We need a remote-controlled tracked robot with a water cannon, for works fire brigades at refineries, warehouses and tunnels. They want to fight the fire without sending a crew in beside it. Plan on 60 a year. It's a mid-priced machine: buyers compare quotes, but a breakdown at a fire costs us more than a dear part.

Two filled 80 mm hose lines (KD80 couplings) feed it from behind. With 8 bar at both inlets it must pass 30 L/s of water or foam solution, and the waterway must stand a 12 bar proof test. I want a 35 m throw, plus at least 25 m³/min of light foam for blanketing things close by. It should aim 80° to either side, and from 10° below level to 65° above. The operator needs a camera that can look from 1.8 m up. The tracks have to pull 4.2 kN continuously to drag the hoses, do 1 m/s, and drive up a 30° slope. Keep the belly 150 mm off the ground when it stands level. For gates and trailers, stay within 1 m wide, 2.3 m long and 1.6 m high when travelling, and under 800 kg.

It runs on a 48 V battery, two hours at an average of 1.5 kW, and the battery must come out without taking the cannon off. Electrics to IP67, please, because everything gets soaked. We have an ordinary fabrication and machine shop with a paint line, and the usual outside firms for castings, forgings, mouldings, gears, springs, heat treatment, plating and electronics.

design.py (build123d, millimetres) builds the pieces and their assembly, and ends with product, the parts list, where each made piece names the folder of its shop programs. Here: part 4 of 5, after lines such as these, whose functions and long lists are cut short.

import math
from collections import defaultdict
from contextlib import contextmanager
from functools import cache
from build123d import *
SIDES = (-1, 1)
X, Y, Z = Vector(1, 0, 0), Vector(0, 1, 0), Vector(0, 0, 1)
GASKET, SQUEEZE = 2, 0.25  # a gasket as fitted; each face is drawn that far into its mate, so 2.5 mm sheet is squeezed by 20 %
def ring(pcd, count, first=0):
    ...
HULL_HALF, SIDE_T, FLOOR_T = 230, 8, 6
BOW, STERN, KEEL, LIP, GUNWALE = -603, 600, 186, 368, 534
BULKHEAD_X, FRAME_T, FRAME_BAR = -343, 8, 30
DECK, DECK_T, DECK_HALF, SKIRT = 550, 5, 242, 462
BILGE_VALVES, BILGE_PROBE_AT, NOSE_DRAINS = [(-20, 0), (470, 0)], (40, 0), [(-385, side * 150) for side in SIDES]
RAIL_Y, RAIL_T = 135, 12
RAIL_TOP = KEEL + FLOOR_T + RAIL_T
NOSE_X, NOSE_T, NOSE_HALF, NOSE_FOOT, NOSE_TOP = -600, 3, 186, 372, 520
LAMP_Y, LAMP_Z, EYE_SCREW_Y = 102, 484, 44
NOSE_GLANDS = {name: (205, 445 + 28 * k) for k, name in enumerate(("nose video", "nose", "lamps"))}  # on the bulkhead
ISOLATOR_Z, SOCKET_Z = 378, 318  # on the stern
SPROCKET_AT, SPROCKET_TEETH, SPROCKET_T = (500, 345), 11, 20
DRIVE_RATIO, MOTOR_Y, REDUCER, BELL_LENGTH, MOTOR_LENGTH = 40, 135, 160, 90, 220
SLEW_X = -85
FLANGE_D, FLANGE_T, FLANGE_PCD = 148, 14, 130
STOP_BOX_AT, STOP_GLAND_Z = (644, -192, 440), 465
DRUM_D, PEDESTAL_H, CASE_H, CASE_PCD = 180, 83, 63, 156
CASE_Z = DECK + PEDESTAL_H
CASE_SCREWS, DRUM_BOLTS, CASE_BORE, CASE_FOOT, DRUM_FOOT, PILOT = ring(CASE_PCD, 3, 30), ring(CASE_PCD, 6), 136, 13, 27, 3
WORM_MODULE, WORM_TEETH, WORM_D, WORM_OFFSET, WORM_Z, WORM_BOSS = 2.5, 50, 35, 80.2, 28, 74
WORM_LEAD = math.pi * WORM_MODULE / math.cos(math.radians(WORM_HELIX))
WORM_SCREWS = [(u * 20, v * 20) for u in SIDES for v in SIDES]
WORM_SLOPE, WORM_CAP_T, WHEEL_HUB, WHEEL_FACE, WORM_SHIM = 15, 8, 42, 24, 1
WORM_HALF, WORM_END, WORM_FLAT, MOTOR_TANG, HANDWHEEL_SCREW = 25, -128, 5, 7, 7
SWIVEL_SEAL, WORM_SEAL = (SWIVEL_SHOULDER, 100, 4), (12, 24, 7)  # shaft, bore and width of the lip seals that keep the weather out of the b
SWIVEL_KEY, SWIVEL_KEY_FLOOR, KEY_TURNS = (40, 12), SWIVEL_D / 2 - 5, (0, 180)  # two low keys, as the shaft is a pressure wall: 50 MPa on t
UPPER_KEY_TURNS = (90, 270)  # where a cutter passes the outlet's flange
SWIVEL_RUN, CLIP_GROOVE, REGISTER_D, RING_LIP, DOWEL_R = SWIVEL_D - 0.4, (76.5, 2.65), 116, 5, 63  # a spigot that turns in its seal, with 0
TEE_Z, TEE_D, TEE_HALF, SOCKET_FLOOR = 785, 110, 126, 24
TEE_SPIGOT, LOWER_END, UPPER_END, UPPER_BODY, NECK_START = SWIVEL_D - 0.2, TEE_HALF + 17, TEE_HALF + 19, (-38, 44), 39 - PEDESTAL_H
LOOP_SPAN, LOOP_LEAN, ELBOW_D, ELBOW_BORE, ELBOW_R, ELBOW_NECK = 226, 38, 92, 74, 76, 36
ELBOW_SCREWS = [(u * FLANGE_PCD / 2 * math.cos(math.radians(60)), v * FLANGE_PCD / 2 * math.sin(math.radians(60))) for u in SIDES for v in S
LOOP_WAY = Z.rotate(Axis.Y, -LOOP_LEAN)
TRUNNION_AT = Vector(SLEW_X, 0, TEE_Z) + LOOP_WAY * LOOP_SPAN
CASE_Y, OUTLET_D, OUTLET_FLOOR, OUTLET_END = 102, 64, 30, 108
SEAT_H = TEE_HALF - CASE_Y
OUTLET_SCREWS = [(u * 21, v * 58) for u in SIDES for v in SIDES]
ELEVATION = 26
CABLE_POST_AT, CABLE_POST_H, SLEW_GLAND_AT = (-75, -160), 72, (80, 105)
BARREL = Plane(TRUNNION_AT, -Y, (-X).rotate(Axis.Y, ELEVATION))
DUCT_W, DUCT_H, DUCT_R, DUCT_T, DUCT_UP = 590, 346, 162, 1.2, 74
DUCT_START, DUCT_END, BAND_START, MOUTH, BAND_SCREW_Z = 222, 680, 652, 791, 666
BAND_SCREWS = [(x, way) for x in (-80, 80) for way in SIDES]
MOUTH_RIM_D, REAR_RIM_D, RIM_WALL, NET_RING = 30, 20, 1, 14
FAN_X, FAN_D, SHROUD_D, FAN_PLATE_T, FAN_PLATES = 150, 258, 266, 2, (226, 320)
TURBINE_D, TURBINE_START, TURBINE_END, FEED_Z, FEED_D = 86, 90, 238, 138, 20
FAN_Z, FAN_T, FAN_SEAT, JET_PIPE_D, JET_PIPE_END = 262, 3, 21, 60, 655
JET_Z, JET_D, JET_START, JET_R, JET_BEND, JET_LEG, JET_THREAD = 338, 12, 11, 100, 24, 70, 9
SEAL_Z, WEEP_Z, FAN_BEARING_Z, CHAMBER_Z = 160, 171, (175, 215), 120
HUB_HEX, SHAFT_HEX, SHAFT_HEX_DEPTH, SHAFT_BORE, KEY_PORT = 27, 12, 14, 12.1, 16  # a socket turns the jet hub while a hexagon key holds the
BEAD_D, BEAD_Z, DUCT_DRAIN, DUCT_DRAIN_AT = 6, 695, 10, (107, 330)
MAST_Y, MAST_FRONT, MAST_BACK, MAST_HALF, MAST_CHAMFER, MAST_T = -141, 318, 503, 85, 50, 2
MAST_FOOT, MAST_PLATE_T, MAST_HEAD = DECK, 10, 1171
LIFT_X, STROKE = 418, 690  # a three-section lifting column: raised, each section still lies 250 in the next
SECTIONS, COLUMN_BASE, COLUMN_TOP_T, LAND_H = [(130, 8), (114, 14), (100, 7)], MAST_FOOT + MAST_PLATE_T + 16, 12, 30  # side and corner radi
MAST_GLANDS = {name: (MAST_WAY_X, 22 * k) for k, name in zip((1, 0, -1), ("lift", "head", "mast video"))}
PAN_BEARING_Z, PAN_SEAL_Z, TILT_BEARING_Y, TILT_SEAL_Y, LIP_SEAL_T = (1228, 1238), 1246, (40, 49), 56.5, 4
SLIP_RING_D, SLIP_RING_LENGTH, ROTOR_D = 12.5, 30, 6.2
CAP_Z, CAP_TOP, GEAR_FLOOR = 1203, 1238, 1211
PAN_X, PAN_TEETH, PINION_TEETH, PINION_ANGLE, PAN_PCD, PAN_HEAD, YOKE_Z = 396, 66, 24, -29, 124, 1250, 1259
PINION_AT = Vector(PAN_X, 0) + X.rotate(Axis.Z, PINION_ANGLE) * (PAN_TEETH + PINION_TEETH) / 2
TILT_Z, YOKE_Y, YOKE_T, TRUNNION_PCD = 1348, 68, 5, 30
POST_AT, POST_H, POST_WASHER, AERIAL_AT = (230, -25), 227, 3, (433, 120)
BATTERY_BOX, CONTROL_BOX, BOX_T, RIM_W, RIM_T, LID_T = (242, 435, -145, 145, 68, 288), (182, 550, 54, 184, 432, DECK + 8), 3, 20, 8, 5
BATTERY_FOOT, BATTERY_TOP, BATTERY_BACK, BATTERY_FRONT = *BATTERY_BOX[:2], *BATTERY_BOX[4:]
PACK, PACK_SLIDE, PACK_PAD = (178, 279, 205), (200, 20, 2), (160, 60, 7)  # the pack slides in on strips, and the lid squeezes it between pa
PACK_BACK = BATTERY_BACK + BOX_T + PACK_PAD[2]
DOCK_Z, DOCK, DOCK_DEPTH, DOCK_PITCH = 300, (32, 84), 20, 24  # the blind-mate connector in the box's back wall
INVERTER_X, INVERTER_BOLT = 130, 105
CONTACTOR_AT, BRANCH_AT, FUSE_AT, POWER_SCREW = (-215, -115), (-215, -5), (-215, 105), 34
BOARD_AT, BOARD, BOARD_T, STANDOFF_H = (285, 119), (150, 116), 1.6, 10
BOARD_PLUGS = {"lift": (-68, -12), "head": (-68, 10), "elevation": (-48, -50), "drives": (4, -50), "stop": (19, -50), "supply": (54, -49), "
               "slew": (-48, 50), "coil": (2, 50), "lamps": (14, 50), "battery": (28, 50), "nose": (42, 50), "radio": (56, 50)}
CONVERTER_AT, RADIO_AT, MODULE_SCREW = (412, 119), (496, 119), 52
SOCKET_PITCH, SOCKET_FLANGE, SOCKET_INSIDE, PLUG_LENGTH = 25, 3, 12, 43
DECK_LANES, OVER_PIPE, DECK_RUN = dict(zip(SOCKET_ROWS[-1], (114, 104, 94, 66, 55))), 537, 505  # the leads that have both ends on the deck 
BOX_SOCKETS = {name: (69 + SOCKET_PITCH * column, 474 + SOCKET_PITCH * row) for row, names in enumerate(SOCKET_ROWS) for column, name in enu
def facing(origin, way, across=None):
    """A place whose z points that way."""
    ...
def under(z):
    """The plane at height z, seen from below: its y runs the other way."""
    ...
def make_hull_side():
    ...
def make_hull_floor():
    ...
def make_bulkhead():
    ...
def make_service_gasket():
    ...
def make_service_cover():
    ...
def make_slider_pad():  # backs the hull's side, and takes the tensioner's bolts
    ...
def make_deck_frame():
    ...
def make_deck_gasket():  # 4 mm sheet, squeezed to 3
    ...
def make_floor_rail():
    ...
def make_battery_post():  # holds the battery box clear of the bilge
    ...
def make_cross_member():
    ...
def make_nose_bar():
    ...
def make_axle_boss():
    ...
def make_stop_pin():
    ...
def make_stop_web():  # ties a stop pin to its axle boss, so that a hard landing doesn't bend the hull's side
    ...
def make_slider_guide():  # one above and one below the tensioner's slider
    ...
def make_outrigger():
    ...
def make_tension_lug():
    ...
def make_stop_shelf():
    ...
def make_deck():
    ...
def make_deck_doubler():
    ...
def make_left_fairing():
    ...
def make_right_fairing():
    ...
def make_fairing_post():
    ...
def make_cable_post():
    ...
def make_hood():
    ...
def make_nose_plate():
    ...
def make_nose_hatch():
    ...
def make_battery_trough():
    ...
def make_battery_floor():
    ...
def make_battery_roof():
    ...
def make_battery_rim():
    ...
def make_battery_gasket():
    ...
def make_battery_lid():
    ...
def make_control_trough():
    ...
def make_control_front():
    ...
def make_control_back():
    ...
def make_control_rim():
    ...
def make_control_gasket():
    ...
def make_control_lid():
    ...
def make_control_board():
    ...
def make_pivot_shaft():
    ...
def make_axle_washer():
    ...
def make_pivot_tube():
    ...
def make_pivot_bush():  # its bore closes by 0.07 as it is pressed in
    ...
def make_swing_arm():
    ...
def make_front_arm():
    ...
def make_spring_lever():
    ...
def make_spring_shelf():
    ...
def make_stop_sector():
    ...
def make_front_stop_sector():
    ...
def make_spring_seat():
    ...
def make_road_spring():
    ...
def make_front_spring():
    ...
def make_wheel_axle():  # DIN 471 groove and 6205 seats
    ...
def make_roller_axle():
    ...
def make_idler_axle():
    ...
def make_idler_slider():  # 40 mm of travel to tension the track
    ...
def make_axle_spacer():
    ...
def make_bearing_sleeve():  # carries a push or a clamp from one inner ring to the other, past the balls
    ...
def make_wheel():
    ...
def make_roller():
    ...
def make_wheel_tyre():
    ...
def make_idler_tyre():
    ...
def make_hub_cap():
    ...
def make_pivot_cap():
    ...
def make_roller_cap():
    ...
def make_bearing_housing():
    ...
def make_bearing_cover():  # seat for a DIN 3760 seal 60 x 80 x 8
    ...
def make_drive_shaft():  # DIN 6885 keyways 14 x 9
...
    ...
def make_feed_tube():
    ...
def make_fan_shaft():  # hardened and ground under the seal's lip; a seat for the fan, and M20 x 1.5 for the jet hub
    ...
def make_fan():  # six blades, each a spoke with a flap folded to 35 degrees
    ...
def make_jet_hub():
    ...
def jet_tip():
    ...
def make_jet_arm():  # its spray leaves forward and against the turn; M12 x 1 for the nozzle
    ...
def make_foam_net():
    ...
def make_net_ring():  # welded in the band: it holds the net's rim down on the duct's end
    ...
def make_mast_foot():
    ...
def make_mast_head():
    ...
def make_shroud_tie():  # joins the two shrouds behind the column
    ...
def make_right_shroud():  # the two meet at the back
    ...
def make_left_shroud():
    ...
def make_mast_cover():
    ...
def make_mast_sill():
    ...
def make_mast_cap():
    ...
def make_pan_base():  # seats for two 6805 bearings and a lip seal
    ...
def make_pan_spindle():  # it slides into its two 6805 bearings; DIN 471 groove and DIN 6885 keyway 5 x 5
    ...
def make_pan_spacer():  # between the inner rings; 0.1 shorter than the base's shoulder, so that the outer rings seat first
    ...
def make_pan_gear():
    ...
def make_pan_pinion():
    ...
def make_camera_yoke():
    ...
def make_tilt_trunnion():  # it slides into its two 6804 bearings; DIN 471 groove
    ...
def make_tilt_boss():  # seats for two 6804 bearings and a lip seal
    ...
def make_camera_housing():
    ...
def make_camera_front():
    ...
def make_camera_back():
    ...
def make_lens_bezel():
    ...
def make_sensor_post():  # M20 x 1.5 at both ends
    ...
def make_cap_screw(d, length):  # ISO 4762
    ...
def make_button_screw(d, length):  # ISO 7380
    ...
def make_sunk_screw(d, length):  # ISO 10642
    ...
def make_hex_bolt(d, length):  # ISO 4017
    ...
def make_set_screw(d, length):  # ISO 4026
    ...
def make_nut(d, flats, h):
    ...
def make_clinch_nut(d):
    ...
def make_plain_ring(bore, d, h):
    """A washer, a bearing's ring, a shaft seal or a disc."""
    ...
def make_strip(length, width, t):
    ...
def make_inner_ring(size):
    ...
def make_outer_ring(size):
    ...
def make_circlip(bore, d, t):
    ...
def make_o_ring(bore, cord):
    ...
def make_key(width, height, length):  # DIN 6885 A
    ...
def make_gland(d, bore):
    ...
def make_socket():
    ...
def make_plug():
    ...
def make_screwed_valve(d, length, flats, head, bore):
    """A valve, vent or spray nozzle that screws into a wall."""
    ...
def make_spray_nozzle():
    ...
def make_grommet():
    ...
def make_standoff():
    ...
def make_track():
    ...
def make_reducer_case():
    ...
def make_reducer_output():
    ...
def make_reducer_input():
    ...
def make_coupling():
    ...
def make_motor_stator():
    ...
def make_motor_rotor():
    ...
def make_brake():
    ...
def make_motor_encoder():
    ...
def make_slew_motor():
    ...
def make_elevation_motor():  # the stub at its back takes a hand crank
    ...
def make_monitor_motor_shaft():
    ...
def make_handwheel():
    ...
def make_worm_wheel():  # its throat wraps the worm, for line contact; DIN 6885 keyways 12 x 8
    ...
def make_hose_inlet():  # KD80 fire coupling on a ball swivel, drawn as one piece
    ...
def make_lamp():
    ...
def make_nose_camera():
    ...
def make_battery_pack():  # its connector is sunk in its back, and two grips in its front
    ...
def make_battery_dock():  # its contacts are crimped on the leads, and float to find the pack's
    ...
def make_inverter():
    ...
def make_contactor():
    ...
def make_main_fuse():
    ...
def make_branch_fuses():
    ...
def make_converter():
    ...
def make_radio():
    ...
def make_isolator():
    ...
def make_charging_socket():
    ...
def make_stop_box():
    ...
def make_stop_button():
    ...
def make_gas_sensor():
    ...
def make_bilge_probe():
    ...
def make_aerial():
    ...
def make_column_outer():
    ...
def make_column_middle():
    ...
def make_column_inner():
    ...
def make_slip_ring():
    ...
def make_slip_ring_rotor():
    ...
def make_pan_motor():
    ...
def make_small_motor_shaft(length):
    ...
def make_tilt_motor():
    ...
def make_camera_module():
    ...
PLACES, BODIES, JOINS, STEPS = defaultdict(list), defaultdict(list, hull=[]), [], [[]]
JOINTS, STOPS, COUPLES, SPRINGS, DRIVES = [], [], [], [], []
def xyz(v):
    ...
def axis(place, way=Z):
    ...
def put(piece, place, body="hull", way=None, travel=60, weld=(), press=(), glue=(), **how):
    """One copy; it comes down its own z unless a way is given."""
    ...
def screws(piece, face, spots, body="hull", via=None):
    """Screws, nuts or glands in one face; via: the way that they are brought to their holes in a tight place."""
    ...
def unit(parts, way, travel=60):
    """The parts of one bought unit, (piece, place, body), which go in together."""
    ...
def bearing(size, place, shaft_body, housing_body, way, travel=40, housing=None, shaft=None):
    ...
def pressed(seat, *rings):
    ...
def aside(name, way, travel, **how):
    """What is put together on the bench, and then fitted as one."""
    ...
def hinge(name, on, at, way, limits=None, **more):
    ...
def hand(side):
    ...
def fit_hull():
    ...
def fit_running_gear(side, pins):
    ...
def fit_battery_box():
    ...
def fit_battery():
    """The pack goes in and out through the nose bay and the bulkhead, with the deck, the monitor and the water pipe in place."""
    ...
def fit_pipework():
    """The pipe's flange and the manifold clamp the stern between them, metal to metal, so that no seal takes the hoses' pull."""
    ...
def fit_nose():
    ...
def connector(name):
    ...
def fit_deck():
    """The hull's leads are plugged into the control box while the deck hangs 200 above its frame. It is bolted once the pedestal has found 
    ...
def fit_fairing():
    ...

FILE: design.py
def fit_worm_drive(joint, on, case_at, wheel_at, shaft, motor_end, motor_piece, motor_across):
    """Gear case, worm wheel, worm and gearmotor of one swivel; motor_end is the end of the case's x at which the motor sits."""
    down, along, spinner = -axis(case_at), axis(case_at, X) * motor_end, f"{joint} worm"
    with aside(f"{joint} case", down, 130):
        case = put("Gear case", case_at, on)
        pressed(shaft, bearing("61916", case_at * Pos(0, 0, WHEEL_HUB), joint, on, down, 70, housing=case)[0])
        put("Shaft seal 90", case_at * Pos(0, 0, CASE_H - SWIVEL_SEAL[2]), on, travel=15, press=[case])
    for turn in KEY_TURNS:
        key = wheel_at * Rot(0, 0, turn) * facing((SWIVEL_KEY_FLOOR, 0, WHEEL_HUB / 2), X, Z)
        put("Key 12x8x40", key, joint, path=[xyz(axis(key) * 12), xyz(down * 100)], press=[shaft])
    wheel = put("Worm wheel", wheel_at, joint, down, 100)
    centre = (case_at * Pos(0, WORM_OFFSET, WORM_Z)).position
    teeth = [(wheel_at * Pos(*at, WORM_Z)).position - centre for at in ring(2 * WORM_OFFSET - WORM_D, WORM_TEETH)]
    worm_at = facing(centre, along, -axis(case_at, Y)) * Rot(0, 0, -360 * min(teeth, key=abs).dot(along) / WORM_LEAD)
    worm = put("Worm", worm_at, spinner, along, 210, lead=WORM_LEAD, at=xyz(centre))
    for u in SIDES:
        bearing("7004", facing(centre + along * u * (WORM_BOSS - 12 - WORM_SHIM * (u < 0)), along * u, down), spinner, on, along * u, 75, case, worm)
    front, back = (facing(centre + along * u * WORM_BOSS, along * u, axis(case_at, Y)) for u in SIDES)
    put("Worm shim", front * Pos(0, 0, -WORM_SHIM), on)  # chosen to leave the pair of bearings 0.02 of end float
    with aside(f"{joint} worm cap", -along, 70):
        cap_ = put("Worm cap", front, on)
        put("Shaft seal 12", front * Pos(0, 0, WORM_CAP_T - WORM_SEAL[2]), on, travel=15, press=[cap_])
    screws("Cap screw M5x20", front * Pos(0, 0, WORM_CAP_T), WORM_SCREWS, on)
    parts = unit([(motor_piece, facing(back.position, along, motor_across), on), (f"{motor_piece} shaft", worm_at * Pos(0, 0, WORM_BOSS), spinner)], along, 40)
    screws("Cap screw M5x20", back * Pos(0, 0, 8), WORM_SCREWS, on)
    hinge(spinner, on, centre, along)
    COUPLES.append({"follows": spinner, "drive": joint, "ratio": WORM_TEETH, "between": [worm, wheel]})
    DRIVES.append({"joint": joint, "by": parts, "rated": 290, "peak": 500, "speed": 6, "brake": True})  # no brake: the worm locks itself at a lead of 4 degrees
    return worm_at


def trunnion_at(side):
    """The face of an elbow's upper flange."""
    return facing(TRUNNION_AT + Y * (side * TEE_HALF), Y * -side, LOOP_WAY)


def fit_elbow(side, lid=None):
    """The dowel clocks it on the lower tee."""
    flange = facing((SLEW_X, side * (TEE_HALF - FLANGE_T), TEE_Z), Y * -side, LOOP_WAY)
    with aside(f"{hand(side)} elbow", Y * side, 60):
        middle = TRUNNION_AT - LOOP_WAY * (LOOP_SPAN / 2) + Y * (side * TEE_HALF)
        elbow = put("Monitor elbow", facing(middle, LOOP_WAY.cross(Y * side), LOOP_WAY), "slew")
        put("Dowel 6x20", flange * Pos(-DOWEL_R, 0, -FLANGE_T - 12), "slew", press=[elbow])
        if lid:
            put(lid, trunnion_at(side), "slew")
            screws("Cap screw M8x30", trunnion_at(side) * Pos(0, 0, SEAT_H - 9), ELBOW_SCREWS, "slew")
    for at in ELBOW_SCREWS:
        screws("Cap screw M8x30", flange, [at], "slew", via=[X * math.copysign(150, axis(flange, at).X)])


def fit_monitor():
    slew_at, barrel = Pos(SLEW_X, 0, CASE_Z), Location(BARREL)
    hinge("slew", "hull", slew_at.position, Z, [-90, 90])
    hinge("elevation", "slew", TRUNNION_AT, Y, [-15 - ELEVATION, 75 - ELEVATION])
    for port in spray_ports():
        put("Cooling nozzle", Pos(SLEW_X, 0, DECK) * port, travel=15)
    with aside("slew swivel", Z, 80):
        tee = put("Lower tee", facing((SLEW_X, 0, TEE_Z), Y, -Z), "slew")
        neck = put("Slew neck", slew_at, "slew", -Z, weld=[tee])
        worm_at = fit_worm_drive("slew", "hull", slew_at, slew_at, neck, 1, "Slew motor", -Z)
        put("Handwheel", wheel_at := worm_at * Pos(0, 0, WORM_END + 18) * Rot(180, 0, 0), "slew worm")
        screws("Set screw M5x6", wheel_at * facing((WORM_FLAT + 6, 0, HANDWHEEL_SCREW), X), [(0, 0)], "slew worm")
        bearing("61916", slew_at * Pos(0, 0, -16), "slew", "hull", -Z, shaft=neck)
        put("Circlip 80", slew_at * Pos(0, 0, -18.5), "slew", -Z, 35)
        put("O-ring 75x3", slew_at * Pos(0, 0, NECK_START + 8), "slew", -Z, 15)
        for side in SIDES:
            put("O-ring 75x3", facing((SLEW_X, side * (LOWER_END - 8), TEE_Z), Y * side), "slew", travel=15)
    screws("Cap screw M8x30", slew_at * Pos(0, 0, CASE_FOOT), CASE_SCREWS[:2], via=[Z * 250])
    screws("Cap screw M8x30", slew_at * Pos(0, 0, CASE_FOOT), CASE_SCREWS[2:], via=[Z * (CASE_H - CASE_FOOT - 1.5), X * -200])
    fit_elbow(1, "Case lid")
    case_at = facing(TRUNNION_AT + Y * CASE_Y, -Y, -X.rotate(Axis.Y, -WORM_SLOPE))
    with aside("elevation swivel", -Y, 60):
        tee = put("Upper tee", facing(TRUNNION_AT, -Y, BARREL.z_dir), "elevation")
        put("Outlet neck", barrel, "elevation", weld=[tee])
        fit_worm_drive("elevation", "slew", case_at, facing(case_at.position, -Y, BARREL.z_dir) * Rot(0, 0, UPPER_KEY_TURNS[0]), tee, -1, "Elevation motor", -Y)
        bearing("61916", trunnion_at(1) * Pos(0, 0, SEAT_H - 16), "elevation", "slew", Y, shaft=tee)
        put("Circlip 80", trunnion_at(1) * Pos(0, 0, SEAT_H - 18.5), "elevation", Y, 35)
        put("O-ring 75x3", trunnion_at(1) * Pos(0, 0, -11), "elevation", Y, 15)
    screws("Cap screw M8x30", case_at * Pos(0, 0, CASE_FOOT), CASE_SCREWS, "slew", via=[Y * -260])
    with aside("trunnion", -Y, 60):
        seat = put("Trunnion ring", trunnion_at(-1), "slew")
        pressed(tee, bearing("61916", trunnion_at(-1) * Pos(0, 0, SEAT_H - 16), "elevation", "slew", -Y, housing=seat)[0])
        put("Shaft seal 90", trunnion_at(-1) * Pos(0, 0, SEAT_H + RING_LIP - SWIVEL_SEAL[2]), "slew", travel=15, press=[seat])
    put("Circlip 80", trunnion_at(-1) * Pos(0, 0, SEAT_H - 18.5), "elevation", -Y, 35)
    put("O-ring 75x3", trunnion_at(-1) * Pos(0, 0, -11), "elevation", -Y, 15)
    fit_elbow(-1)
    for at in ELBOW_SCREWS:
        screws("Cap screw M8x30", trunnion_at(-1) * Pos(0, 0, SEAT_H - 9), [at], "slew", via=[Y * 14, axis(trunnion_at(-1), at).normalized() * 120])
    put("Outlet gasket", barrel, "elevation")
    with aside("barrel", BARREL.z_dir, 60):
        fit_barrel(barrel, "elevation")
    flange = barrel * Location(under(OUTLET_END - 12))
    for x, y in OUTLET_SCREWS:
        screws("Cap screw M8x25", flange, [(x, y)], "elevation", via=[axis(flange, Y) * math.copysign(220, y)])


def fit_barrel(barrel, body):
    ahead, flange, housings = axis(barrel), put("Barrel flange", barrel, body), []
    turbines = [barrel * facing((side * FAN_X, DUCT_UP, 0), Z, -feed_way(side)) for side in SIDES]
    for side, place in zip(SIDES, turbines):
        tube = put("Feed tube", feed := barrel * facing(feed_way(side) * 32.2 + Z * FEED_Z, feed_way(side), Z), body, weld=[flange])
        housings.append(put("Turbine housing", place, body, axis(feed), weld=[tube]))
    pipe = put("Jet pipe", barrel, body, weld=[flange])
    spider = put("Spider plate", barrel * Pos(0, 0, FAN_PLATES[0]), body, travel=460, weld=[pipe, *housings])
    shrouds = [put("Fan shroud", place, body, weld=[spider]) for place in turbines]
    baffle = put("Baffle plate", barrel * Pos(0, 0, FAN_PLATES[1]), body, travel=360, weld=[pipe, *shrouds])
    with aside("pipe end", ahead, 60):
        end = put("Pipe end", barrel, body, weld=[pipe])
        put("Stem spider", barrel, body, -ahead, 20, weld=[end])
    halves = [barrel * Location((0, DUCT_UP, 0), (0, 0, turn)) for turn in (0, 180)]

    def pair(piece, z, way, to):
        first = put(piece, halves[0] * Pos(0, 0, z), body, axis(halves[0], way), 300, weld=to)
        return [first, put(piece, halves[1] * Pos(0, 0, z), body, axis(halves[1], way), 300, weld=[first, *to])]

    ducts = pair("Duct half", 0, X, [spider, baffle])
    pair("Rear rim", DUCT_START - REAR_RIM_D / 2, Y, ducts)
    walls = [barrel * facing((x, DUCT_UP + way * DUCT_H / 2, BAND_SCREW_Z), Y * way) for x, way in BAND_SCREWS]
    for wall, (x, _) in zip(walls, BAND_SCREWS):
        put("Clinch nut M5", nut := wall * Pos(0, 0, -DUCT_T) * Rot(180, 0, 0), body, path=[xyz(axis(nut) * 10), xyz(ahead * 60)], press=[ducts[x < 0]])
    for side, place, housing in zip(("right", "left"), turbines, housings):
        fan = f"{side} fan"
        put("Shaft seal 25", place * Pos(0, 0, SEAL_Z), body, travel=520, press=[housing])
        put("Seal backing", place, body, travel=520)
        with aside(f"{fan} shaft", ahead, 530):
            shaft = put("Fan shaft", place, fan)
            for z, u in zip(FAN_BEARING_Z, SIDES):
                if u > 0:
                    put("Fan spacer", place, body, travel=110)
                bearing("6005", place * Pos(0, 0, z), fan, body, ahead * u, 80, shaft=shaft)
        put("Bore circlip 47", place * Pos(0, 0, 227), body, travel=460)
        put("Fan seal", place * Pos(0, 0, TURBINE_END - 7), body, travel=460, press=[housing])
        put("Fan", place * Pos(0, 0, FAN_Z), fan, travel=420)
        with aside(f"{fan} jets", ahead, 420):
            hub = put("Jet hub", place, fan)
            arms = [place * Location((0, 0, JET_Z), (0, 0, 90 * k)) for k in range(4)]
            for arm in arms:
                put("Jet arm", arm, fan, axis(arm, X), 20, weld=[hub])
            for arm in arms:
                put("Spray nozzle", arm * jet_tip(), fan, travel=15)
        put("Port plug", place * Location(under(TURBINE_START)), body, travel=15)
        hinge(fan, body, (place * Pos(0, 0, FAN_Z)).position, -ahead, holds_by="load")
    put("Nozzle stem", barrel, body, travel=80)
    put("Foam net", barrel, body)
    put("Nozzle", barrel, body)
    with aside("mouth", ahead, 160):
        bands = pair("Band half", 0, X, [])
        put("Net ring", barrel, body, -ahead, weld=bands)
        pair("Mouth rim", MOUTH + MOUTH_RIM_D / 2, Y, bands)
        pair("Band bead", BEAD_Z, Y, bands)
    for wall in walls:
        screws("Button screw M5x6", wall, [(0, 0, DUCT_T + 0.2)], body)


def fit_robot():
    pins = fit_hull()
    for side in SIDES:
        put("Inverter", place := Pos(INVERTER_X, side * RAIL_Y, RAIL_TOP), travel=350)
        screws("Cap screw M8x16", place * Pos(0, 0, 6), [(u * INVERTER_BOLT, 0) for u in SIDES])
    for side in SIDES:
        fit_running_gear(side, pins[side])
    fit_battery_box()
    screws("Gland M16", facing((STERN - FLOOR_T, STOP_BOX_AT[1], STOP_GLAND_Z), -X), [(0, 0)], via=[X * -50, Y * 30, Z * 120])
    unit([("Stop box", Pos(STOP_BOX_AT), "hull"), ("Stop button", Pos(STOP_BOX_AT), "hull")], Z)
    screws("Cap screw M4x16", Pos(STOP_BOX_AT) * Pos(0, 0, 10), [(u * 26, u * 26) for u in SIDES])
    for piece, z in (("Isolator", ISOLATOR_Z), ("Charging socket", SOCKET_Z)):
        put(piece, facing((STERN, 0, z), X))
    fit_pipework()
    fit_deck()
    fit_monitor()
    fit_fairing()
    fit_battery()
    fit_nose()



def cable(d, *stops, finish="black rubber"):
    """A cable past those corners, each rounded; a body's name stands before the corners that move with it."""
    body, corners = "hull", []
    for stop in stops:
        if isinstance(stop, str):
            body = stop
        else:
            corners.append((body, Vector(stop)))
    runs = [b - a for (_, a), (_, b) in zip(corners, corners[1:])]
    room = [run.length * (0.96 if k in (0, len(runs) - 1) else 0.49) for k, run in enumerate(runs)]
    through = [(*corners[0], runs[0])]
    for k, (body, at) in enumerate(corners[1:-1]):
        before, after = runs[k].normalized(), runs[k + 1].normalized()
        reach = min(room[k], room[k + 1], 8 * d * math.tan(math.radians(before.get_angle(after)) / 2))
        through += [(body, at - before * reach, before), (body, at + after * reach, after)] if reach > 0.1 else [(body, at, after)]
    through.append((*corners[-1], runs[-1]))
    return {"d": d, "finish": finish, "through": [[body, xyz(at), xyz(way.normalized())] for body, at, way in through]}

def plug(name):
    """The top of an upright plug on the board."""
    return Vector(BOARD_AT) + Vector(BOARD_PLUGS[name]) + Z * (CONTROL_BOX[4] + BOX_T + STANDOFF_H + BOARD_T + 9)


def from_box(name, x):
    """From the tail of its plug on the control box, straight on to x."""
    return [(CONTROL_BOX[0] - SOCKET_FLANGE - PLUG_LENGTH, *BOX_SOCKETS[name]), (x, *BOX_SOCKETS[name])]


def looped(name, z):
    """A hanging loop, which lets the deck be lifted; it ends at height z."""
    y, sag = BOX_SOCKETS[name][0], 435
    return [*from_box(name, 72), (72, y, sag), (8, y, sag), (8, y, z)]


def crossing(name, y):
    """From the top row of plugs, between the water pipe and the deck, to y on the far side."""
    x = DECK_LANES[name]
    return [*from_box(name, x), (x, 25, OVER_PIPE), (x, -30, OVER_PIPE), (x, y, DECK_RUN)]


def from_pack(y):
    """From a contact of the battery, through its dock, to the room behind the box."""
    return [(-PACK_BACK - DOCK_DEPTH, y, DOCK_Z), (-26, y, DOCK_Z)]


def box_cables():
    """Inside the control box."""
    floor, inside = CONTROL_BOX[4] + BOX_T, CONTROL_BOX[0] + SOCKET_INSIDE
    supply, radio, (y, z) = plug("supply"), plug("radio"), BOX_SOCKETS["feed"]
    cables = [cable(7, (inside, y, z), (260, y, z), (CONVERTER_AT[0], y + 15, z), (CONVERTER_AT[0], y + 15, floor + 46)),
              cable(8, (CONVERTER_AT[0] - 22, 100, floor + 46), (CONVERTER_AT[0] - 22, 100, 510), (supply.X, supply.Y, 510), supply),
              cable(5, radio, (radio.X, radio.Y, 505), (RADIO_AT[0], 155, 505), (RADIO_AT[0], 155, floor + 36)),
              cable(5, (*AERIAL_AT, CONTROL_BOX[5] - 2), (*AERIAL_AT, 520), (RADIO_AT[0], 90, 520), (RADIO_AT[0], 90, floor + 36))]
    for name, (y, z) in BOX_SOCKETS.items():
        if connector(name) == "Video":
            port, high = (RADIO_AT[0] + (20 if z > 500 else -20), y - 10), 540 if z > 500 else 530
            cables.append(cable(5, (inside, y, z), (215, y, z), (250, y + 8, high), (*port, high), (*port, floor + 36), finish="blue rubber"))
        elif name != "feed":
            cables.append(cable(3 + 2 * (name in ("slew", "elevation")), at := plug(name), (at.X, at.Y, z), (inside + 12, y, z), (inside, y, z)))
    return cables


def power_cables():
    roof, side_y, low = BATTERY_TOP, RAIL_Y - 60, RAIL_TOP + 28
    isolator, tap = STERN - 52, roof + 22
    cables = [cable(12, *from_pack(DOCK_PITCH), (-26, 50, 368), (-44, FUSE_AT[1], 512), (-200, FUSE_AT[1], 512), (-200, FUSE_AT[1], roof + 40), finish="red rubber"),
              cable(12, (-232, FUSE_AT[1], roof + 40), (-232, FUSE_AT[1], 518), (-295, -10, 490), (-295, -120, 472), (CONTACTOR_AT[0] - 27, -120, 472), finish="red rubber"),
              cable(12, (CONTACTOR_AT[0] + 27, -130, 472), (-130, -130, 472), (-50, -120, 494), (60, -100, 494), (84, -52, 410), (100, -25, 340), (100, -25, low), (100, -side_y, low), finish="red rubber"),
              cable(12, *from_pack(-DOCK_PITCH), (20, -16, 325), (100, 0, ISOLATOR_Z + 7), (isolator, 0, ISOLATOR_Z + 7)),
              cable(12, (isolator, 0, ISOLATOR_Z - 7), (122, 0, ISOLATOR_Z - 7), (122, -20, low), (122, -side_y, low)),
              cable(12, (148, -side_y, low), (148, side_y, low), finish="red rubber"), cable(12, (168, -side_y, low), (168, side_y, low)),
              cable(6, (215, -side_y, low - 12), (215, side_y, low - 12)),
              cable(7, (STERN - 30, 0, SOCKET_Z), (240, 0, SOCKET_Z), (90, 20, SOCKET_Z), (20, 30, 380), (22, 44, 497), (-125, 44, 497), (-155, 44, tap), (-200, 44, tap), (-200, BRANCH_AT[1] + 22, tap)),
              cable(7, (-232, FUSE_AT[1] - 18, tap), (-232, BRANCH_AT[1] + 22, tap), finish="red rubber"),
              cable(7, (-200, BRANCH_AT[1] - 22, tap), (-200, -56, tap), (-155, -56, tap), (-125, -52, 497), (18, -52, 497), (22, -42, 380), (76, -30, 290), (76, -30, low), (76, -side_y, low))]
    for side in SIDES:
        y, z, front, tail = side * MOTOR_Y, SPROCKET_AT[1], INVERTER_X - 93, SPROCKET_AT[0] - REDUCER / 2 - BELL_LENGTH - MOTOR_LENGTH
        terminal, brake, encoder = tail + 85, tail - 32, tail - 66
        cables += [cable(14, (195, side * side_y, low), (195, side * 22, low), (terminal, side * 22, z + 70), (terminal, y - side * 22, z + 70), finish="orange rubber"),
                   cable(6, (48, side * side_y, low), (48, side * 52, low), (48, side * 52, z - 55), (brake, side * 52, z), (brake, y - side * 64, z)),
                   cable(5, (front, y - side * 30, low), (-12, y - side * 30, low), (-12, y, z), (encoder, y, z))]
    return cables


def control_cables():
    """Each lead from the hull has the slack for the deck to rise by 200, and those in the nose let it be set down ahead of the robot."""
    low, contactor, lamp, eye = RAIL_TOP + 28, CONTACTOR_AT[1] + 27, NOSE_X + 32, NOSE_X + NOSE_T + 50

    def through(name):
        (y, z), k = NOSE_GLANDS[name], list(NOSE_GLANDS).index(name)
        return [(-250, y, z), (-330, y, z), (-392 - 12 * k, y, z), (-392 - 12 * k, y - 10, z - 50), (-392 - 12 * k, 160 + 12 * k, 260), (-470, 80 + 20 * k, 260)]

    return [cable(9, *looped("feed", 508), (-140, 56, 508), (-205, BRANCH_AT[1], 508), (-205, BRANCH_AT[1], BATTERY_TOP + 30)),
            cable(6, *looped("coil", 498), (-70, 128, 498), (-150, 72, 484), (-228, 40, 480), (-228, contactor, 480)),
            cable(6, *from_box("battery", 104), (104, 94, 420), (2, 94, 420), (2, 60, 215), (-26, 0, 215), *from_pack(0)[::-1]),
            cable(6, *looped("nose video", 500), (-150, 150, 500), *through("nose video"), (-490, 14, LAMP_Z - 10), (eye, 14, LAMP_Z - 10), finish="blue rubber"),
            cable(7, *looped("nose", 505), (-150, 169, 505), *through("nose"), (-470, -10, LAMP_Z + 4), (eye, -10, LAMP_Z + 4)),
            cable(6, *from_box("lamps", 104), (100, 190, 435), (8, 190, 435), (8, 196, 505), *through("lamps"), (-500, LAMP_Y, LAMP_Z + 5), (lamp, LAMP_Y, LAMP_Z + 5)),
            cable(6, (lamp, LAMP_Y, LAMP_Z - 10), (-535, LAMP_Y, LAMP_Z - 10), (-535, 60, 440), (-535, -60, 440), (-535, -LAMP_Y, LAMP_Z - 10), (lamp, -LAMP_Y, LAMP_Z - 10)),
            cable(7, *from_box("drives", 94), (94, 125, 415), (94, 210, 415), (40, 210, 415), (40, 110, 400), (68, 40, 390), (68, 40, low), (68, RAIL_Y - 60, low)),
            cable(4, *from_box("bilge", 100), (100, 150, 425), (100, 205, 425), (52, 205, 425), (52, 95, 427), (BILGE_PROBE_AT[0], 0, 425), (*BILGE_PROBE_AT, KEEL + FLOOR_T + 26)),
            cable(6, *from_box("stop", 108), (104, 48, 420), (104, 48, 270), (146, 48, 270), (146, 48, 430), (260, 0, 430), (510, 0, 430), (510, STOP_BOX_AT[1], STOP_GLAND_Z),
                  (STOP_BOX_AT[0] - 34, STOP_BOX_AT[1], STOP_GLAND_Z)),
            cable(6, *crossing("gas", -85), (POST_AT[0], -85, DECK_RUN), (POST_AT[0], -50, DECK_RUN), (*POST_AT, 526), (*POST_AT, DECK + POST_WASHER + POST_H + 16))]


def monitor_cables():
    top = DECK + CABLE_POST_H
    return [cable(8, *from_box("slew", 122), (*SLEW_GLAND_AT, BOX_SOCKETS["slew"][1]), (*SLEW_GLAND_AT, CASE_Z + WORM_Z - 38)),
            cable(8, *crossing("elevation", CABLE_POST_AT[1]), (-10, CABLE_POST_AT[1], DECK_RUN), (*CABLE_POST_AT, DECK_RUN), (*CABLE_POST_AT, top)),
            cable(16, (*CABLE_POST_AT, top), (*CABLE_POST_AT, 695), (-168, -166, 755), "slew", (-194, -105, 818), (-185, -40, 790), (-152, 3, 712), (-175, 85, 730), (-160, 80, 835), (-60, 70, 862), (9, 70, 880))]


def mast_cables():
    """Two coiled cables, one wound between the turns of the other, run up inside the column to the slip ring."""
    centre, turns, pitch, camera = Vector(LIFT_X, MAST_Y), 11, 36, Vector(PAN_X, MAST_Y, TILT_Z)
    ring_, motor = Vector(PAN_X, MAST_Y, GEAR_FLOOR - SLIP_RING_LENGTH), Vector(0, MAST_Y, CAP_Z - 96) + PINION_AT
    cables, slot = [], YOKE_Z + 3
    for name, (x, y) in MAST_GLANDS.items():
        y += MAST_Y
        route = [*crossing(name, y), (x - 50, y, DECK_RUN), (x, y, DECK_RUN)]
        if name == "lift":
            cables.append(cable(6, *route, (x, y, MAST_FOOT + MAST_PLATE_T)))
            continue
        video = connector(name) == "Video"
        cables.append(coil := cable(6, *route, (x, y, COLUMN_BASE + 20), finish="blue rubber" if video else "black rubber"))
        for k in range(video, 4 * turns + 1 - video):
            out = (-X).rotate(Axis.Z, 90 * k)
            coil["through"].append(["hull" if k < 2 * turns else "mast lift", xyz(centre + out * 28 + Z * (650 + pitch * (k / 4 - video / 2))), xyz((Z.cross(out) + Z * 0.2).normalized())])
        coil["through"].append(["mast lift", xyz(ring_ + (Y if video else -X) * 4), xyz(Z)])
    return [*cables, cable(4, "mast lift", ring_ + X * 4, ring_ + Vector(14, 0, -100), motor - Z * 26, motor),
            cable(6, "camera pan", (PAN_X, MAST_Y, GEAR_FLOOR + 13), (PAN_X, MAST_Y, slot), (PAN_X - 44, MAST_Y, slot), (PAN_X - 58, MAST_Y + 20, slot - 4), (PAN_X - 58, MAST_Y + 70, slot - 4), camera + (-70, 130, -92),
                  "camera tilt", camera + (-70, 150, -25), camera + (-70, 22, -25), camera + (-98, 22, -25)),
            cable(4, "camera tilt", camera + (-98, 18, 0), camera + (-86, 18, 0))]


if __name__ == "__main__":
    fit_robot()
    assembly = Compound(children=[
        *[at * make_hull_floor() for at in PLACES["Hull floor"]],  # Hull floor
        *[at * make_bulkhead() for at in PLACES["Bulkhead"]],  # Bulkhead
        *[at * make_hull_side() for at in PLACES["Hull side"]],  # Hull side
        *[at * make_nose_bar() for at in PLACES["Nose bar"]],  # Nose bar
        *[at * make_stop_shelf() for at in PLACES["Stop shelf"]],  # Stop shelf
        *[at * make_floor_rail() for at in PLACES["Floor rail"]],  # Floor rail
        *[at * make_battery_post() for at in PLACES["Battery post"]],  # Battery post
        *[at * make_cross_member() for at in PLACES["Cross member"]],  # Cross member
        *[at * make_deck_frame() for at in PLACES["Deck frame"]],  # Deck frame
        *[at * make_axle_boss() for at in PLACES["Axle boss"]],  # Axle boss
        *[at * make_stop_pin() for at in PLACES["Stop pin"]],  # Stop pin
        *[at * make_stop_web() for at in PLACES["Stop web"]],  # Stop web
        *[at * make_slider_guide() for at in PLACES["Slider guide"]],  # Slider guide
        *[at * make_outrigger() for at in PLACES["Outrigger"]],  # Outrigger
        *[at * make_spring_seat() for at in PLACES["Spring seat"]],  # Spring seat
        *[at * make_slider_pad() for at in PLACES["Slider pad"]],  # Slider pad
        *[at * make_tension_lug() for at in PLACES["Tension lug"]],  # Tension lug
        *[at * make_screwed_valve(30, FLOOR_T, 34, 4, 22) for at in PLACES["Bilge valve"]],  # Bilge valve
        *[at * make_bilge_probe() for at in PLACES["Bilge probe"]],  # Bilge probe
        *[at * make_inverter() for at in PLACES["Inverter"]],  # Inverter
        *[at * make_idler_slider() for at in PLACES["Idler slider"]],  # Idler slider
        *[at * make_idler_axle() for at in PLACES["Idler axle"]],  # Idler axle
        *[at * make_wheel() for at in PLACES["Idler"]],  # Idler
        *[at * make_idler_tyre() for at in PLACES["Idler tyre"]],  # Idler tyre
        *[at * make_axle_spacer() for at in PLACES["Axle spacer"]],  # Axle spacer
        *[at * make_bearing_sleeve() for at in PLACES["Bearing sleeve"]],  # Bearing sleeve
        *[at * make_hub_cap() for at in PLACES["Hub cap"]],  # Hub cap
        *[at * make_roller_axle() for at in PLACES["Roller axle"]],  # Roller axle
        *[at * make_axle_washer() for at in PLACES["Axle washer"]],  # Axle washer
        *[at * make_roller() for at in PLACES["Roller"]],  # Roller
        *[at * make_roller_cap() for at in PLACES["Roller cap"]],  # Roller cap
        *[at * make_pivot_shaft() for at in PLACES["Pivot shaft"]],  # Pivot shaft
        *[at * make_pivot_tube() for at in PLACES["Pivot tube"]],  # Pivot tube
        *[at * make_spring_lever() for at in PLACES["Spring lever"]],  # Spring lever
        *[at * make_front_arm() for at in PLACES["Front arm"]],  # Front arm
        *[at * make_spring_shelf() for at in PLACES["Spring shelf"]],  # Spring shelf
        *[at * make_front_stop_sector() for at in PLACES["Front stop sector"]],  # Front stop sector
        *[at * make_pivot_bush() for at in PLACES["Pivot bush"]],  # Pivot bush
        *[at * make_wheel_axle() for at in PLACES["Wheel axle"]],  # Wheel axle
        *[at * make_wheel() for at in PLACES["Road wheel"]],  # Road wheel
        *[at * make_wheel_tyre() for at in PLACES["Wheel tyre"]],  # Wheel tyre
        *[at * make_pivot_cap() for at in PLACES["Pivot cap"]],  # Pivot cap
        *[at * make_front_spring() for at in PLACES["Front spring"]],  # Front spring
        *[at * make_swing_arm() for at in PLACES["Swing arm"]],  # Swing arm
        *[at * make_stop_sector() for at in PLACES["Stop sector"]],  # Stop sector
        *[at * make_road_spring() for at in PLACES["Road spring"]],  # Road spring
        *[at * make_reducer_case() for at in PLACES["Reducer case"]],  # Reducer case
        *[at * make_reducer_input() for at in PLACES["Reducer input"]],  # Reducer input
        *[at * make_reducer_output() for at in PLACES["Reducer output"]],  # Reducer output
        *[at * make_coupling() for at in PLACES["Coupling"]],  # Coupling
        *[at * make_bell_housing() for at in PLACES["Bell housing"]],  # Bell housing
        *[at * make_motor_stator() for at in PLACES["Motor stator"]],  # Motor stator
        *[at * make_motor_rotor() for at in PLACES["Motor rotor"]],  # Motor rotor
        *[at * make_brake() for at in PLACES["Brake"]],  # Brake
        *[at * make_plain_ring(19, 44, 20) for at in PLACES["Brake disc"]],  # Brake disc
        *[at * make_plain_ring(0, 10, 3) for at in PLACES["Encoder magnet"]],  # Encoder magnet
        *[at * make_motor_encoder() for at in PLACES["Motor encoder"]],  # Motor encoder
        *[at * make_bearing_housing() for at in PLACES["Bearing housing"]],  # Bearing housing
        *[at * make_drive_shaft() for at in PLACES["Drive shaft"]],  # Drive shaft
        *[at * make_bearing_cover() for at in PLACES["Bearing cover"]],  # Bearing cover
        *[at * make_sprocket_hub() for at in PLACES["Sprocket hub"]],  # Sprocket hub
        *[at * make_sprocket() for at in PLACES["Sprocket"]],  # Sprocket
        *[at * make_track() for at in PLACES["Track"]],  # Track
        *[at * make_battery_trough() for at in PLACES["Battery trough"]],  # Battery trough
        *[at * make_battery_floor() for at in PLACES["Battery floor"]],  # Battery floor
        *[at * make_battery_roof() for at in PLACES["Battery roof"]],  # Battery roof
        *[at * make_battery_rim() for at in PLACES["Battery rim"]],  # Battery rim
        *[at * make_battery_dock() for at in PLACES["Battery dock"]],  # Battery dock
        *[at * make_strip(*PACK_SLIDE) for at in PLACES["Battery slide"]],  # Battery slide
        *[at * make_strip(*PACK_PAD[:2], PACK_PAD[2] + SQUEEZE) for at in PLACES["Battery pad"]],  # Battery pad
        *[at * make_battery_pack() for at in PLACES["Battery pack"]],  # Battery pack
        *[at * make_battery_gasket() for at in PLACES["Battery gasket"]],  # Battery gasket
        *[at * make_battery_lid() for at in PLACES["Battery lid"]],  # Battery lid
        *[at * make_screwed_valve(32, 9, 36, 12, 24) for at in PLACES["Battery vent"]],  # Battery vent
        *[at * make_contactor() for at in PLACES["Contactor"]],  # Contactor
        *[at * make_branch_fuses() for at in PLACES["Branch fuses"]],  # Branch fuses
        *[at * make_main_fuse() for at in PLACES["Main fuse"]],  # Main fuse
        *[at * make_stop_box() for at in PLACES["Stop box"]],  # Stop box
        *[at * make_stop_button() for at in PLACES["Stop button"]],  # Stop button
        *[at * make_isolator() for at in PLACES["Isolator"]],  # Isolator
        *[at * make_charging_socket() for at in PLACES["Charging socket"]],  # Charging socket
        *[at * make_main_pipe() for at in PLACES["Main pipe"]],  # Main pipe
        *[at * make_riser() for at in PLACES["Riser"]],  # Riser
        *[at * make_riser_spigot() for at in PLACES["Riser spigot"]],  # Riser spigot
        *[at * make_pipe_flange() for at in PLACES["Pipe flange"]],  # Pipe flange
        *[at * make_inlet_manifold() for at in PLACES["Inlet manifold"]],  # Inlet manifold
        *[at * make_inlet_nipple() for at in PLACES["Inlet nipple"]],  # Inlet nipple
        *[at * make_set_screw(12, 8) for at in PLACES["Drain plug"]],  # Drain plug
        *[at * make_plain_ring(66, 86, GASKET + 2 * SQUEEZE) for at in PLACES["Coupling gasket"]],  # Coupling gasket
        *[at * make_hose_inlet() for at in PLACES["Hose inlet"]],  # Hose inlet
        *[at * make_deck_gasket() for at in PLACES["Deck gasket"]],  # Deck gasket
        *[at * make_deck() for at in PLACES["Deck"]],  # Deck
        *[at * make_deck_doubler() for at in PLACES["Deck doubler"]],  # Deck doubler
        *[at * make_fairing_post() for at in PLACES["Fairing post"]],  # Fairing post
        *[at * make_cable_post() for at in PLACES["Cable post"]],  # Cable post
        *[at * make_plain_ring(10, 28.6, DECK_T + FRAME_T) for at in PLACES["Cable bush"]],  # Cable bush
        *[at * make_control_trough() for at in PLACES["Control trough"]],  # Control trough
        *[at * make_control_front() for at in PLACES["Control front"]],  # Control front
        *[at * make_socket() for at in PLACES["Lead socket"]],  # Lead socket
        *[at * make_socket() for at in PLACES["Video socket"]],  # Video socket
        *[at * make_plain_ring(16, 20, 4) for at in PLACES["Socket nut"]],  # Socket nut
        *[at * make_plug() for at in PLACES["Lead plug"]],  # Lead plug
        *[at * make_plug() for at in PLACES["Video plug"]],  # Video plug
        *[at * make_control_back() for at in PLACES["Control back"]],  # Control back
        *[at * make_control_rim() for at in PLACES["Control rim"]],  # Control rim
        *[at * make_sensor_post() for at in PLACES["Sensor post"]],  # Sensor post
        *[at * make_plain_ring(20.4, 58, POST_WASHER + 2 * SQUEEZE) for at in PLACES["Post washer"]],  # Post washer
        *[at * make_nut(20, 30, 8) for at in PLACES["Post nut"]],  # Post nut
        *[at * make_standoff() for at in PLACES["Standoff"]],  # Standoff
        *[at * make_control_board() for at in PLACES["Control board"]],  # Control board
        *[at * make_converter() for at in PLACES["Converter"]],  # Converter
        *[at * make_radio() for at in PLACES["Radio"]],  # Radio
        *[at * make_control_gasket() for at in PLACES["Control gasket"]],  # Control gasket
        *[at * make_control_lid() for at in PLACES["Control lid"]],  # Control lid
        *[at * make_mast_foot() for at in PLACES["Mast foot"]],  # Mast foot
        *[at * make_column_outer() for at in PLACES["Column outer"]],  # Column outer
        *[at * make_column_middle() for at in PLACES["Column middle"]],  # Column middle
        *[at * make_column_inner() for at in PLACES["Column inner"]],  # Column inner
        *[at * make_mast_head() for at in PLACES["Mast head"]],  # Mast head
        *[at * make_mast_cap() for at in PLACES["Mast cap"]],  # Mast cap
        *[at * make_pan_motor() for at in PLACES["Pan motor"]],  # Pan motor
        *[at * make_small_motor_shaft(30) for at in PLACES["Pan motor shaft"]],  # Pan motor shaft
        *[at * make_slip_ring() for at in PLACES["Slip ring"]],  # Slip ring
        *[at * make_slip_ring_rotor() for at in PLACES["Slip ring rotor"]],  # Slip ring rotor
        *[at * make_pan_pinion() for at in PLACES["Pan pinion"]],  # Pan pinion
        *[at * make_pan_base() for at in PLACES["Pan base"]],  # Pan base
        *[at * make_pan_spindle() for at in PLACES["Pan spindle"]],  # Pan spindle
        *[at * make_pan_spacer() for at in PLACES["Pan spacer"]],  # Pan spacer
        *[at * make_pan_gear() for at in PLACES["Pan gear"]],  # Pan gear
        *[at * make_plain_ring(6, 14.4, 12) for at in PLACES["Cable plug"]],  # Cable plug
        *[at * make_camera_yoke() for at in PLACES["Camera yoke"]],  # Camera yoke
        *[at * make_camera_housing() for at in PLACES["Camera housing"]],  # Camera housing
        *[at * make_tilt_boss() for at in PLACES["Tilt boss"]],  # Tilt boss
        *[at * make_tilt_trunnion() for at in PLACES["Tilt trunnion"]],  # Tilt trunnion
        *[at * make_tilt_motor() for at in PLACES["Tilt motor"]],  # Tilt motor
        *[at * make_small_motor_shaft(32) for at in PLACES["Tilt motor shaft"]],  # Tilt motor shaft
        *[at * make_camera_front() for at in PLACES["Camera front"]],  # Camera front
        *[at * make_camera_module() for at in PLACES["Camera module"]],  # Camera module
        *[at * make_plain_ring(0, 62, 4) for at in PLACES["Camera window"]],  # Camera window
        *[at * make_lens_bezel() for at in PLACES["Lens bezel"]],  # Lens bezel
        *[at * make_camera_back() for at in PLACES["Camera back"]],  # Camera back
        *[at * make_left_shroud() for at in PLACES["Left shroud"]],  # Left shroud
        *[at * make_right_shroud() for at in PLACES["Right shroud"]],  # Right shroud
        *[at * make_shroud_tie() for at in PLACES["Shroud tie"]],  # Shroud tie
        *[at * make_mast_cover() for at in PLACES["Mast cover"]],  # Mast cover
        *[at * make_mast_sill() for at in PLACES["Mast sill"]],  # Mast sill
        *[at * make_left_fairing() for at in PLACES["Left fairing"]],  # Left fairing
        *[at * make_right_fairing() for at in PLACES["Right fairing"]],  # Right fairing
        *[at * make_grommet() for at in PLACES["Grommet"]],  # Grommet
        *[at * make_gas_sensor() for at in PLACES["Gas sensor"]],  # Gas sensor
        *[at * make_aerial() for at in PLACES["Aerial"]],  # Aerial
        *[at * make_service_gasket() for at in PLACES["Service gasket"]],  # Service gasket
        *[at * make_service_cover() for at in PLACES["Service cover"]],  # Service cover
        *[at * make_hood() for at in PLACES["Hood"]],  # Hood
        *[at * make_nose_plate() for at in PLACES["Nose plate"]],  # Nose plate
        *[at * make_lamp() for at in PLACES["Lamp"]],  # Lamp
        *[at * make_plain_ring(0, 34, 3) for at in PLACES["Lamp lens"]],  # Lamp lens
        *[at * make_nut(36, 41, 6) for at in PLACES["Lamp nut"]],  # Lamp nut
        *[at * make_nose_camera() for at in PLACES["Nose camera"]],  # Nose camera
        *[at * make_plain_ring(0, 26, 2) for at in PLACES["Nose camera lens"]],  # Nose camera lens
        *[at * make_nose_hatch() for at in PLACES["Nose hatch"]],  # Nose hatch
        *[at * make_pedestal() for at in PLACES["Pedestal"]],  # Pedestal
        *[at * make_screwed_valve(8, 8, 11, 9, 5) for at in PLACES["Cooling nozzle"]],  # Cooling nozzle
        *[at * make_lower_tee() for at in PLACES["Lower tee"]],  # Lower tee
        *[at * make_slew_neck() for at in PLACES["Slew neck"]],  # Slew neck
        *[at * make_gear_case() for at in PLACES["Gear case"]],  # Gear case
        *[at * make_worm_wheel() for at in PLACES["Worm wheel"]],  # Worm wheel
        *[at * make_worm() for at in PLACES["Worm"]],  # Worm
        *[at * make_worm_cap() for at in PLACES["Worm cap"]],  # Worm cap
        *[at * make_plain_ring(30, 41.8, WORM_SHIM) for at in PLACES["Worm shim"]],  # Worm shim
        *[at * make_slew_motor() for at in PLACES["Slew motor"]],  # Slew motor
        *[at * make_monitor_motor_shaft() for at in PLACES["Slew motor shaft"]],  # Slew motor shaft
        *[at * make_handwheel() for at in PLACES["Handwheel"]],  # Handwheel
        *[at * make_monitor_elbow() for at in PLACES["Monitor elbow"]],  # Monitor elbow
        *[at * make_case_lid() for at in PLACES["Case lid"]],  # Case lid
        *[at * make_upper_tee() for at in PLACES["Upper tee"]],  # Upper tee
        *[at * make_outlet_neck() for at in PLACES["Outlet neck"]],  # Outlet neck
        *[at * make_elevation_motor() for at in PLACES["Elevation motor"]],  # Elevation motor
        *[at * make_monitor_motor_shaft() for at in PLACES["Elevation motor shaft"]],  # Elevation motor shaft
        *[at * make_trunnion_ring() for at in PLACES["Trunnion ring"]],  # Trunnion ring
        *[at * make_outlet_gasket() for at in PLACES["Outlet gasket"]],  # Outlet gasket
        *[at * make_barrel_flange() for at in PLACES["Barrel flange"]],  # Barrel flange
        *[at * make_feed_tube() for at in PLACES["Feed tube"]],  # Feed tube
        *[at * make_turbine_housing() for at in PLACES["Turbine housing"]],  # Turbine housing
        *[at * make_jet_pipe() for at in PLACES["Jet pipe"]],  # Jet pipe
        *[at * make_spider_plate() for at in PLACES["Spider plate"]],  # Spider plate
        *[at * make_fan_shroud() for at in PLACES["Fan shroud"]],  # Fan shroud
        *[at * make_baffle_plate() for at in PLACES["Baffle plate"]],  # Baffle plate
        *[at * make_pipe_end() for at in PLACES["Pipe end"]],  # Pipe end
        *[at * make_duct_half() for at in PLACES["Duct half"]],  # Duct half
        *[at * make_rear_rim() for at in PLACES["Rear rim"]],  # Rear rim
        *[at * make_seal_backing() for at in PLACES["Seal backing"]],  # Seal backing
        *[at * make_fan_spacer() for at in PLACES["Fan spacer"]],  # Fan spacer
        *[at * make_set_screw(KEY_PORT, 12) for at in PLACES["Port plug"]],  # Port plug
        *[at * make_fan_shaft() for at in PLACES["Fan shaft"]],  # Fan shaft
        *[at * make_fan() for at in PLACES["Fan"]],  # Fan
        *[at * make_jet_hub() for at in PLACES["Jet hub"]],  # Jet hub
        *[at * make_jet_arm() for at in PLACES["Jet arm"]],  # Jet arm
        *[at * make_spray_nozzle() for at in PLACES["Spray nozzle"]],  # Spray nozzle
        *[at * make_stem_spider() for at in PLACES["Stem spider"]],  # Stem spider
        *[at * make_nozzle_stem() for at in PLACES["Nozzle stem"]],  # Nozzle stem
        *[at * make_foam_net() for at in PLACES["Foam net"]],  # Foam net
        *[at * make_net_ring() for at in PLACES["Net ring"]],  # Net ring
        *[at * make_nozzle() for at in PLACES["Nozzle"]],  # Nozzle
        *[at * make_band_half() for at in PLACES["Band half"]],  # Band half
        *[at * make_mouth_rim() for at in PLACES["Mouth rim"]],  # Mouth rim
        *[at * make_band_bead() for at in PLACES["Band bead"]],  # Band bead
        *[at * make_inner_ring("6005") for at in PLACES["Bearing 6005 inner"]],  # Bearing 6005 inner
        *[at * make_outer_ring("6005") for at in PLACES["Bearing 6005 outer"]],  # Bearing 6005 outer
        *[at * make_inner_ring("61916") for at in PLACES["Bearing 61916 inner"]],  # Bearing 61916 inner
        *[at * make_outer_ring("61916") for at in PLACES["Bearing 61916 outer"]],  # Bearing 61916 outer
        *[at * make_inner_ring("6205") for at in PLACES["Bearing 6205 inner"]],  # Bearing 6205 inner
        *[at * make_outer_ring("6205") for at in PLACES["Bearing 6205 outer"]],  # Bearing 6205 outer
        *[at * make_inner_ring("6210") for at in PLACES["Bearing 6210 inner"]],  # Bearing 6210 inner
        *[at * make_outer_ring("6210") for at in PLACES["Bearing 6210 outer"]],  # Bearing 6210 outer
        *[at * make_inner_ring("6804") for at in PLACES["Bearing 6804 inner"]],  # Bearing 6804 inner
        *[at * make_outer_ring("6804") for at in PLACES["Bearing 6804 outer"]],  # Bearing 6804 outer

        *[at * make_inner_ring("6805") for at in PLACES["Bearing 6805 inner"]],  # Bearing 6805 inner
        *[at * make_outer_ring("6805") for at in PLACES["Bearing 6805 outer"]],  # Bearing 6805 outer
        *[at * make_inner_ring("7004") for at in PLACES["Bearing 7004 inner"]],  # Bearing 7004 inner
        *[at * make_outer_ring("7004") for at in PLACES["Bearing 7004 outer"]],  # Bearing 7004 outer
        *[at * make_circlip(41, 49.5, 1.75) for at in PLACES["Bore circlip 47"]],  # Bore circlip 47
        *[at * make_button_screw(3, 6) for at in PLACES["Button screw M3x6"]],  # Button screw M3x6
        *[at * make_button_screw(4, 10) for at in PLACES["Button screw M4x10"]],  # Button screw M4x10
        *[at * make_button_screw(4, 12) for at in PLACES["Button screw M4x12"]],  # Button screw M4x12
        *[at * make_button_screw(4, 8) for at in PLACES["Button screw M4x8"]],  # Button screw M4x8
        *[at * make_button_screw(5, 10) for at in PLACES["Button screw M5x10"]],  # Button screw M5x10
        *[at * make_button_screw(5, 25) for at in PLACES["Button screw M5x25"]],  # Button screw M5x25
        *[at * make_button_screw(5, 6) for at in PLACES["Button screw M5x6"]],  # Button screw M5x6
        *[at * make_button_screw(6, 12) for at in PLACES["Button screw M6x12"]],  # Button screw M6x12
        *[at * make_button_screw(6, 14) for at in PLACES["Button screw M6x14"]],  # Button screw M6x14
        *[at * make_button_screw(8, 16) for at in PLACES["Button screw M8x16"]],  # Button screw M8x16
        *[at * make_cap_screw(10, 30) for at in PLACES["Cap screw M10x30"]],  # Cap screw M10x30
        *[at * make_cap_screw(10, 40) for at in PLACES["Cap screw M10x40"]],  # Cap screw M10x40
        *[at * make_cap_screw(4, 12) for at in PLACES["Cap screw M4x12"]],  # Cap screw M4x12
        *[at * make_cap_screw(4, 16) for at in PLACES["Cap screw M4x16"]],  # Cap screw M4x16
        *[at * make_cap_screw(5, 10) for at in PLACES["Cap screw M5x10"]],  # Cap screw M5x10
        *[at * make_cap_screw(5, 20) for at in PLACES["Cap screw M5x20"]],  # Cap screw M5x20
        *[at * make_cap_screw(5, 25) for at in PLACES["Cap screw M5x25"]],  # Cap screw M5x25
        *[at * make_cap_screw(6, 60) for at in PLACES["Cap screw M6x60"]],  # Cap screw M6x60
        *[at * make_cap_screw(8, 16) for at in PLACES["Cap screw M8x16"]],  # Cap screw M8x16
        *[at * make_cap_screw(8, 25) for at in PLACES["Cap screw M8x25"]],  # Cap screw M8x25
        *[at * make_cap_screw(8, 30) for at in PLACES["Cap screw M8x30"]],  # Cap screw M8x30
        *[at * make_cap_screw(8, 35) for at in PLACES["Cap screw M8x35"]],  # Cap screw M8x35
        *[at * make_cap_screw(8, 40) for at in PLACES["Cap screw M8x40"]],  # Cap screw M8x40
        *[at * make_cap_screw(8, 90) for at in PLACES["Cap screw M8x90"]],  # Cap screw M8x90
        *[at * make_circlip(19, 23.6, 1.2) for at in PLACES["Circlip 20"]],  # Circlip 20
        *[at * make_circlip(23.9, 30, 1.2) for at in PLACES["Circlip 25"]],  # Circlip 25
        *[at * make_circlip(76.5, 91, 2.5) for at in PLACES["Circlip 80"]],  # Circlip 80
        *[at * make_clinch_nut(4) for at in PLACES["Clinch nut M4"]],  # Clinch nut M4
        *[at * make_clinch_nut(5) for at in PLACES["Clinch nut M5"]],  # Clinch nut M5
        *[at * make_gland(12, 6.5) for at in PLACES["Gland M12"]],  # Gland M12
        *[at * make_gland(16, 9) for at in PLACES["Gland M16"]],  # Gland M16
        *[at * make_gland(32, 17) for at in PLACES["Gland M32"]],  # Gland M32
        *[at * make_plain_ring(0, 6, 20) for at in PLACES["Dowel 6x20"]],  # Dowel 6x20
        *[at * make_key(12, 8, 40) for at in PLACES["Key 12x8x40"]],  # Key 12x8x40
        *[at * make_hex_bolt(12, 45) for at in PLACES["Hex bolt M12x45"]],  # Hex bolt M12x45
        *[at * make_hex_bolt(16, 35) for at in PLACES["Hex bolt M16x35"]],  # Hex bolt M16x35
        *[at * make_hex_bolt(16, 80) for at in PLACES["Hex bolt M16x80"]],  # Hex bolt M16x80
        *[at * make_key(14, 9, 56) for at in PLACES["Key 14x9x56"]],  # Key 14x9x56
        *[at * make_key(5, 5, 10) for at in PLACES["Key 5x5x10"]],  # Key 5x5x10
        *[at * make_nut(16, 24, 14.8) for at in PLACES["Nut M16"]],  # Nut M16
        *[at * make_o_ring(65, 3) for at in PLACES["O-ring 65x3"]],  # O-ring 65x3
        *[at * make_o_ring(75, 3) for at in PLACES["O-ring 75x3"]],  # O-ring 75x3
        *[at * make_set_screw(3, 4) for at in PLACES["Set screw M3x4"]],  # Set screw M3x4
        *[at * make_set_screw(4, 16) for at in PLACES["Set screw M4x16"]],  # Set screw M4x16
        *[at * make_set_screw(5, 6) for at in PLACES["Set screw M5x6"]],  # Set screw M5x6
        *[at * make_plain_ring(*WORM_SEAL) for at in PLACES["Shaft seal 12"]],  # Shaft seal 12
        *[at * make_plain_ring(24, 32, LIP_SEAL_T) for at in PLACES["Shaft seal 24"]],  # Shaft seal 24
        *[at * make_plain_ring(25, 40, 7) for at in PLACES["Shaft seal 25"]],  # Shaft seal 25
        *[at * make_plain_ring(28, 37, LIP_SEAL_T) for at in PLACES["Shaft seal 28"]],  # Shaft seal 28
        *[at * make_plain_ring(60, 80, 8) for at in PLACES["Shaft seal 60"]],  # Shaft seal 60
        *[at * make_plain_ring(*SWIVEL_SEAL) for at in PLACES["Shaft seal 90"]],  # Shaft seal 90
        *[at * make_plain_ring(25, 47.2, 7) for at in PLACES["Fan seal"]],  # Fan seal
        *[at * make_sunk_screw(12, 30) for at in PLACES["Sunk screw M12x30"]],  # Sunk screw M12x30
        *[at * make_sunk_screw(3, 10) for at in PLACES["Sunk screw M3x10"]],  # Sunk screw M3x10
        *[at * make_sunk_screw(3, 14) for at in PLACES["Sunk screw M3x14"]],  # Sunk screw M3x14
        *[at * make_sunk_screw(4, 12) for at in PLACES["Sunk screw M4x12"]],  # Sunk screw M4x12
        *[at * make_sunk_screw(4, 16) for at in PLACES["Sunk screw M4x16"]],  # Sunk screw M4x16
        *[at * make_sunk_screw(4, 25) for at in PLACES["Sunk screw M4x25"]],  # Sunk screw M4x25
        *[at * make_sunk_screw(4, 30) for at in PLACES["Sunk screw M4x30"]],  # Sunk screw M4x30
        *[at * make_sunk_screw(5, 12) for at in PLACES["Sunk screw M5x12"]],  # Sunk screw M5x12
        *[at * make_sunk_screw(6, 45) for at in PLACES["Sunk screw M6x45"]],  # Sunk screw M6x45
        *[at * make_sunk_screw(8, 25) for at in PLACES["Sunk screw M8x25"]],  # Sunk screw M8x25
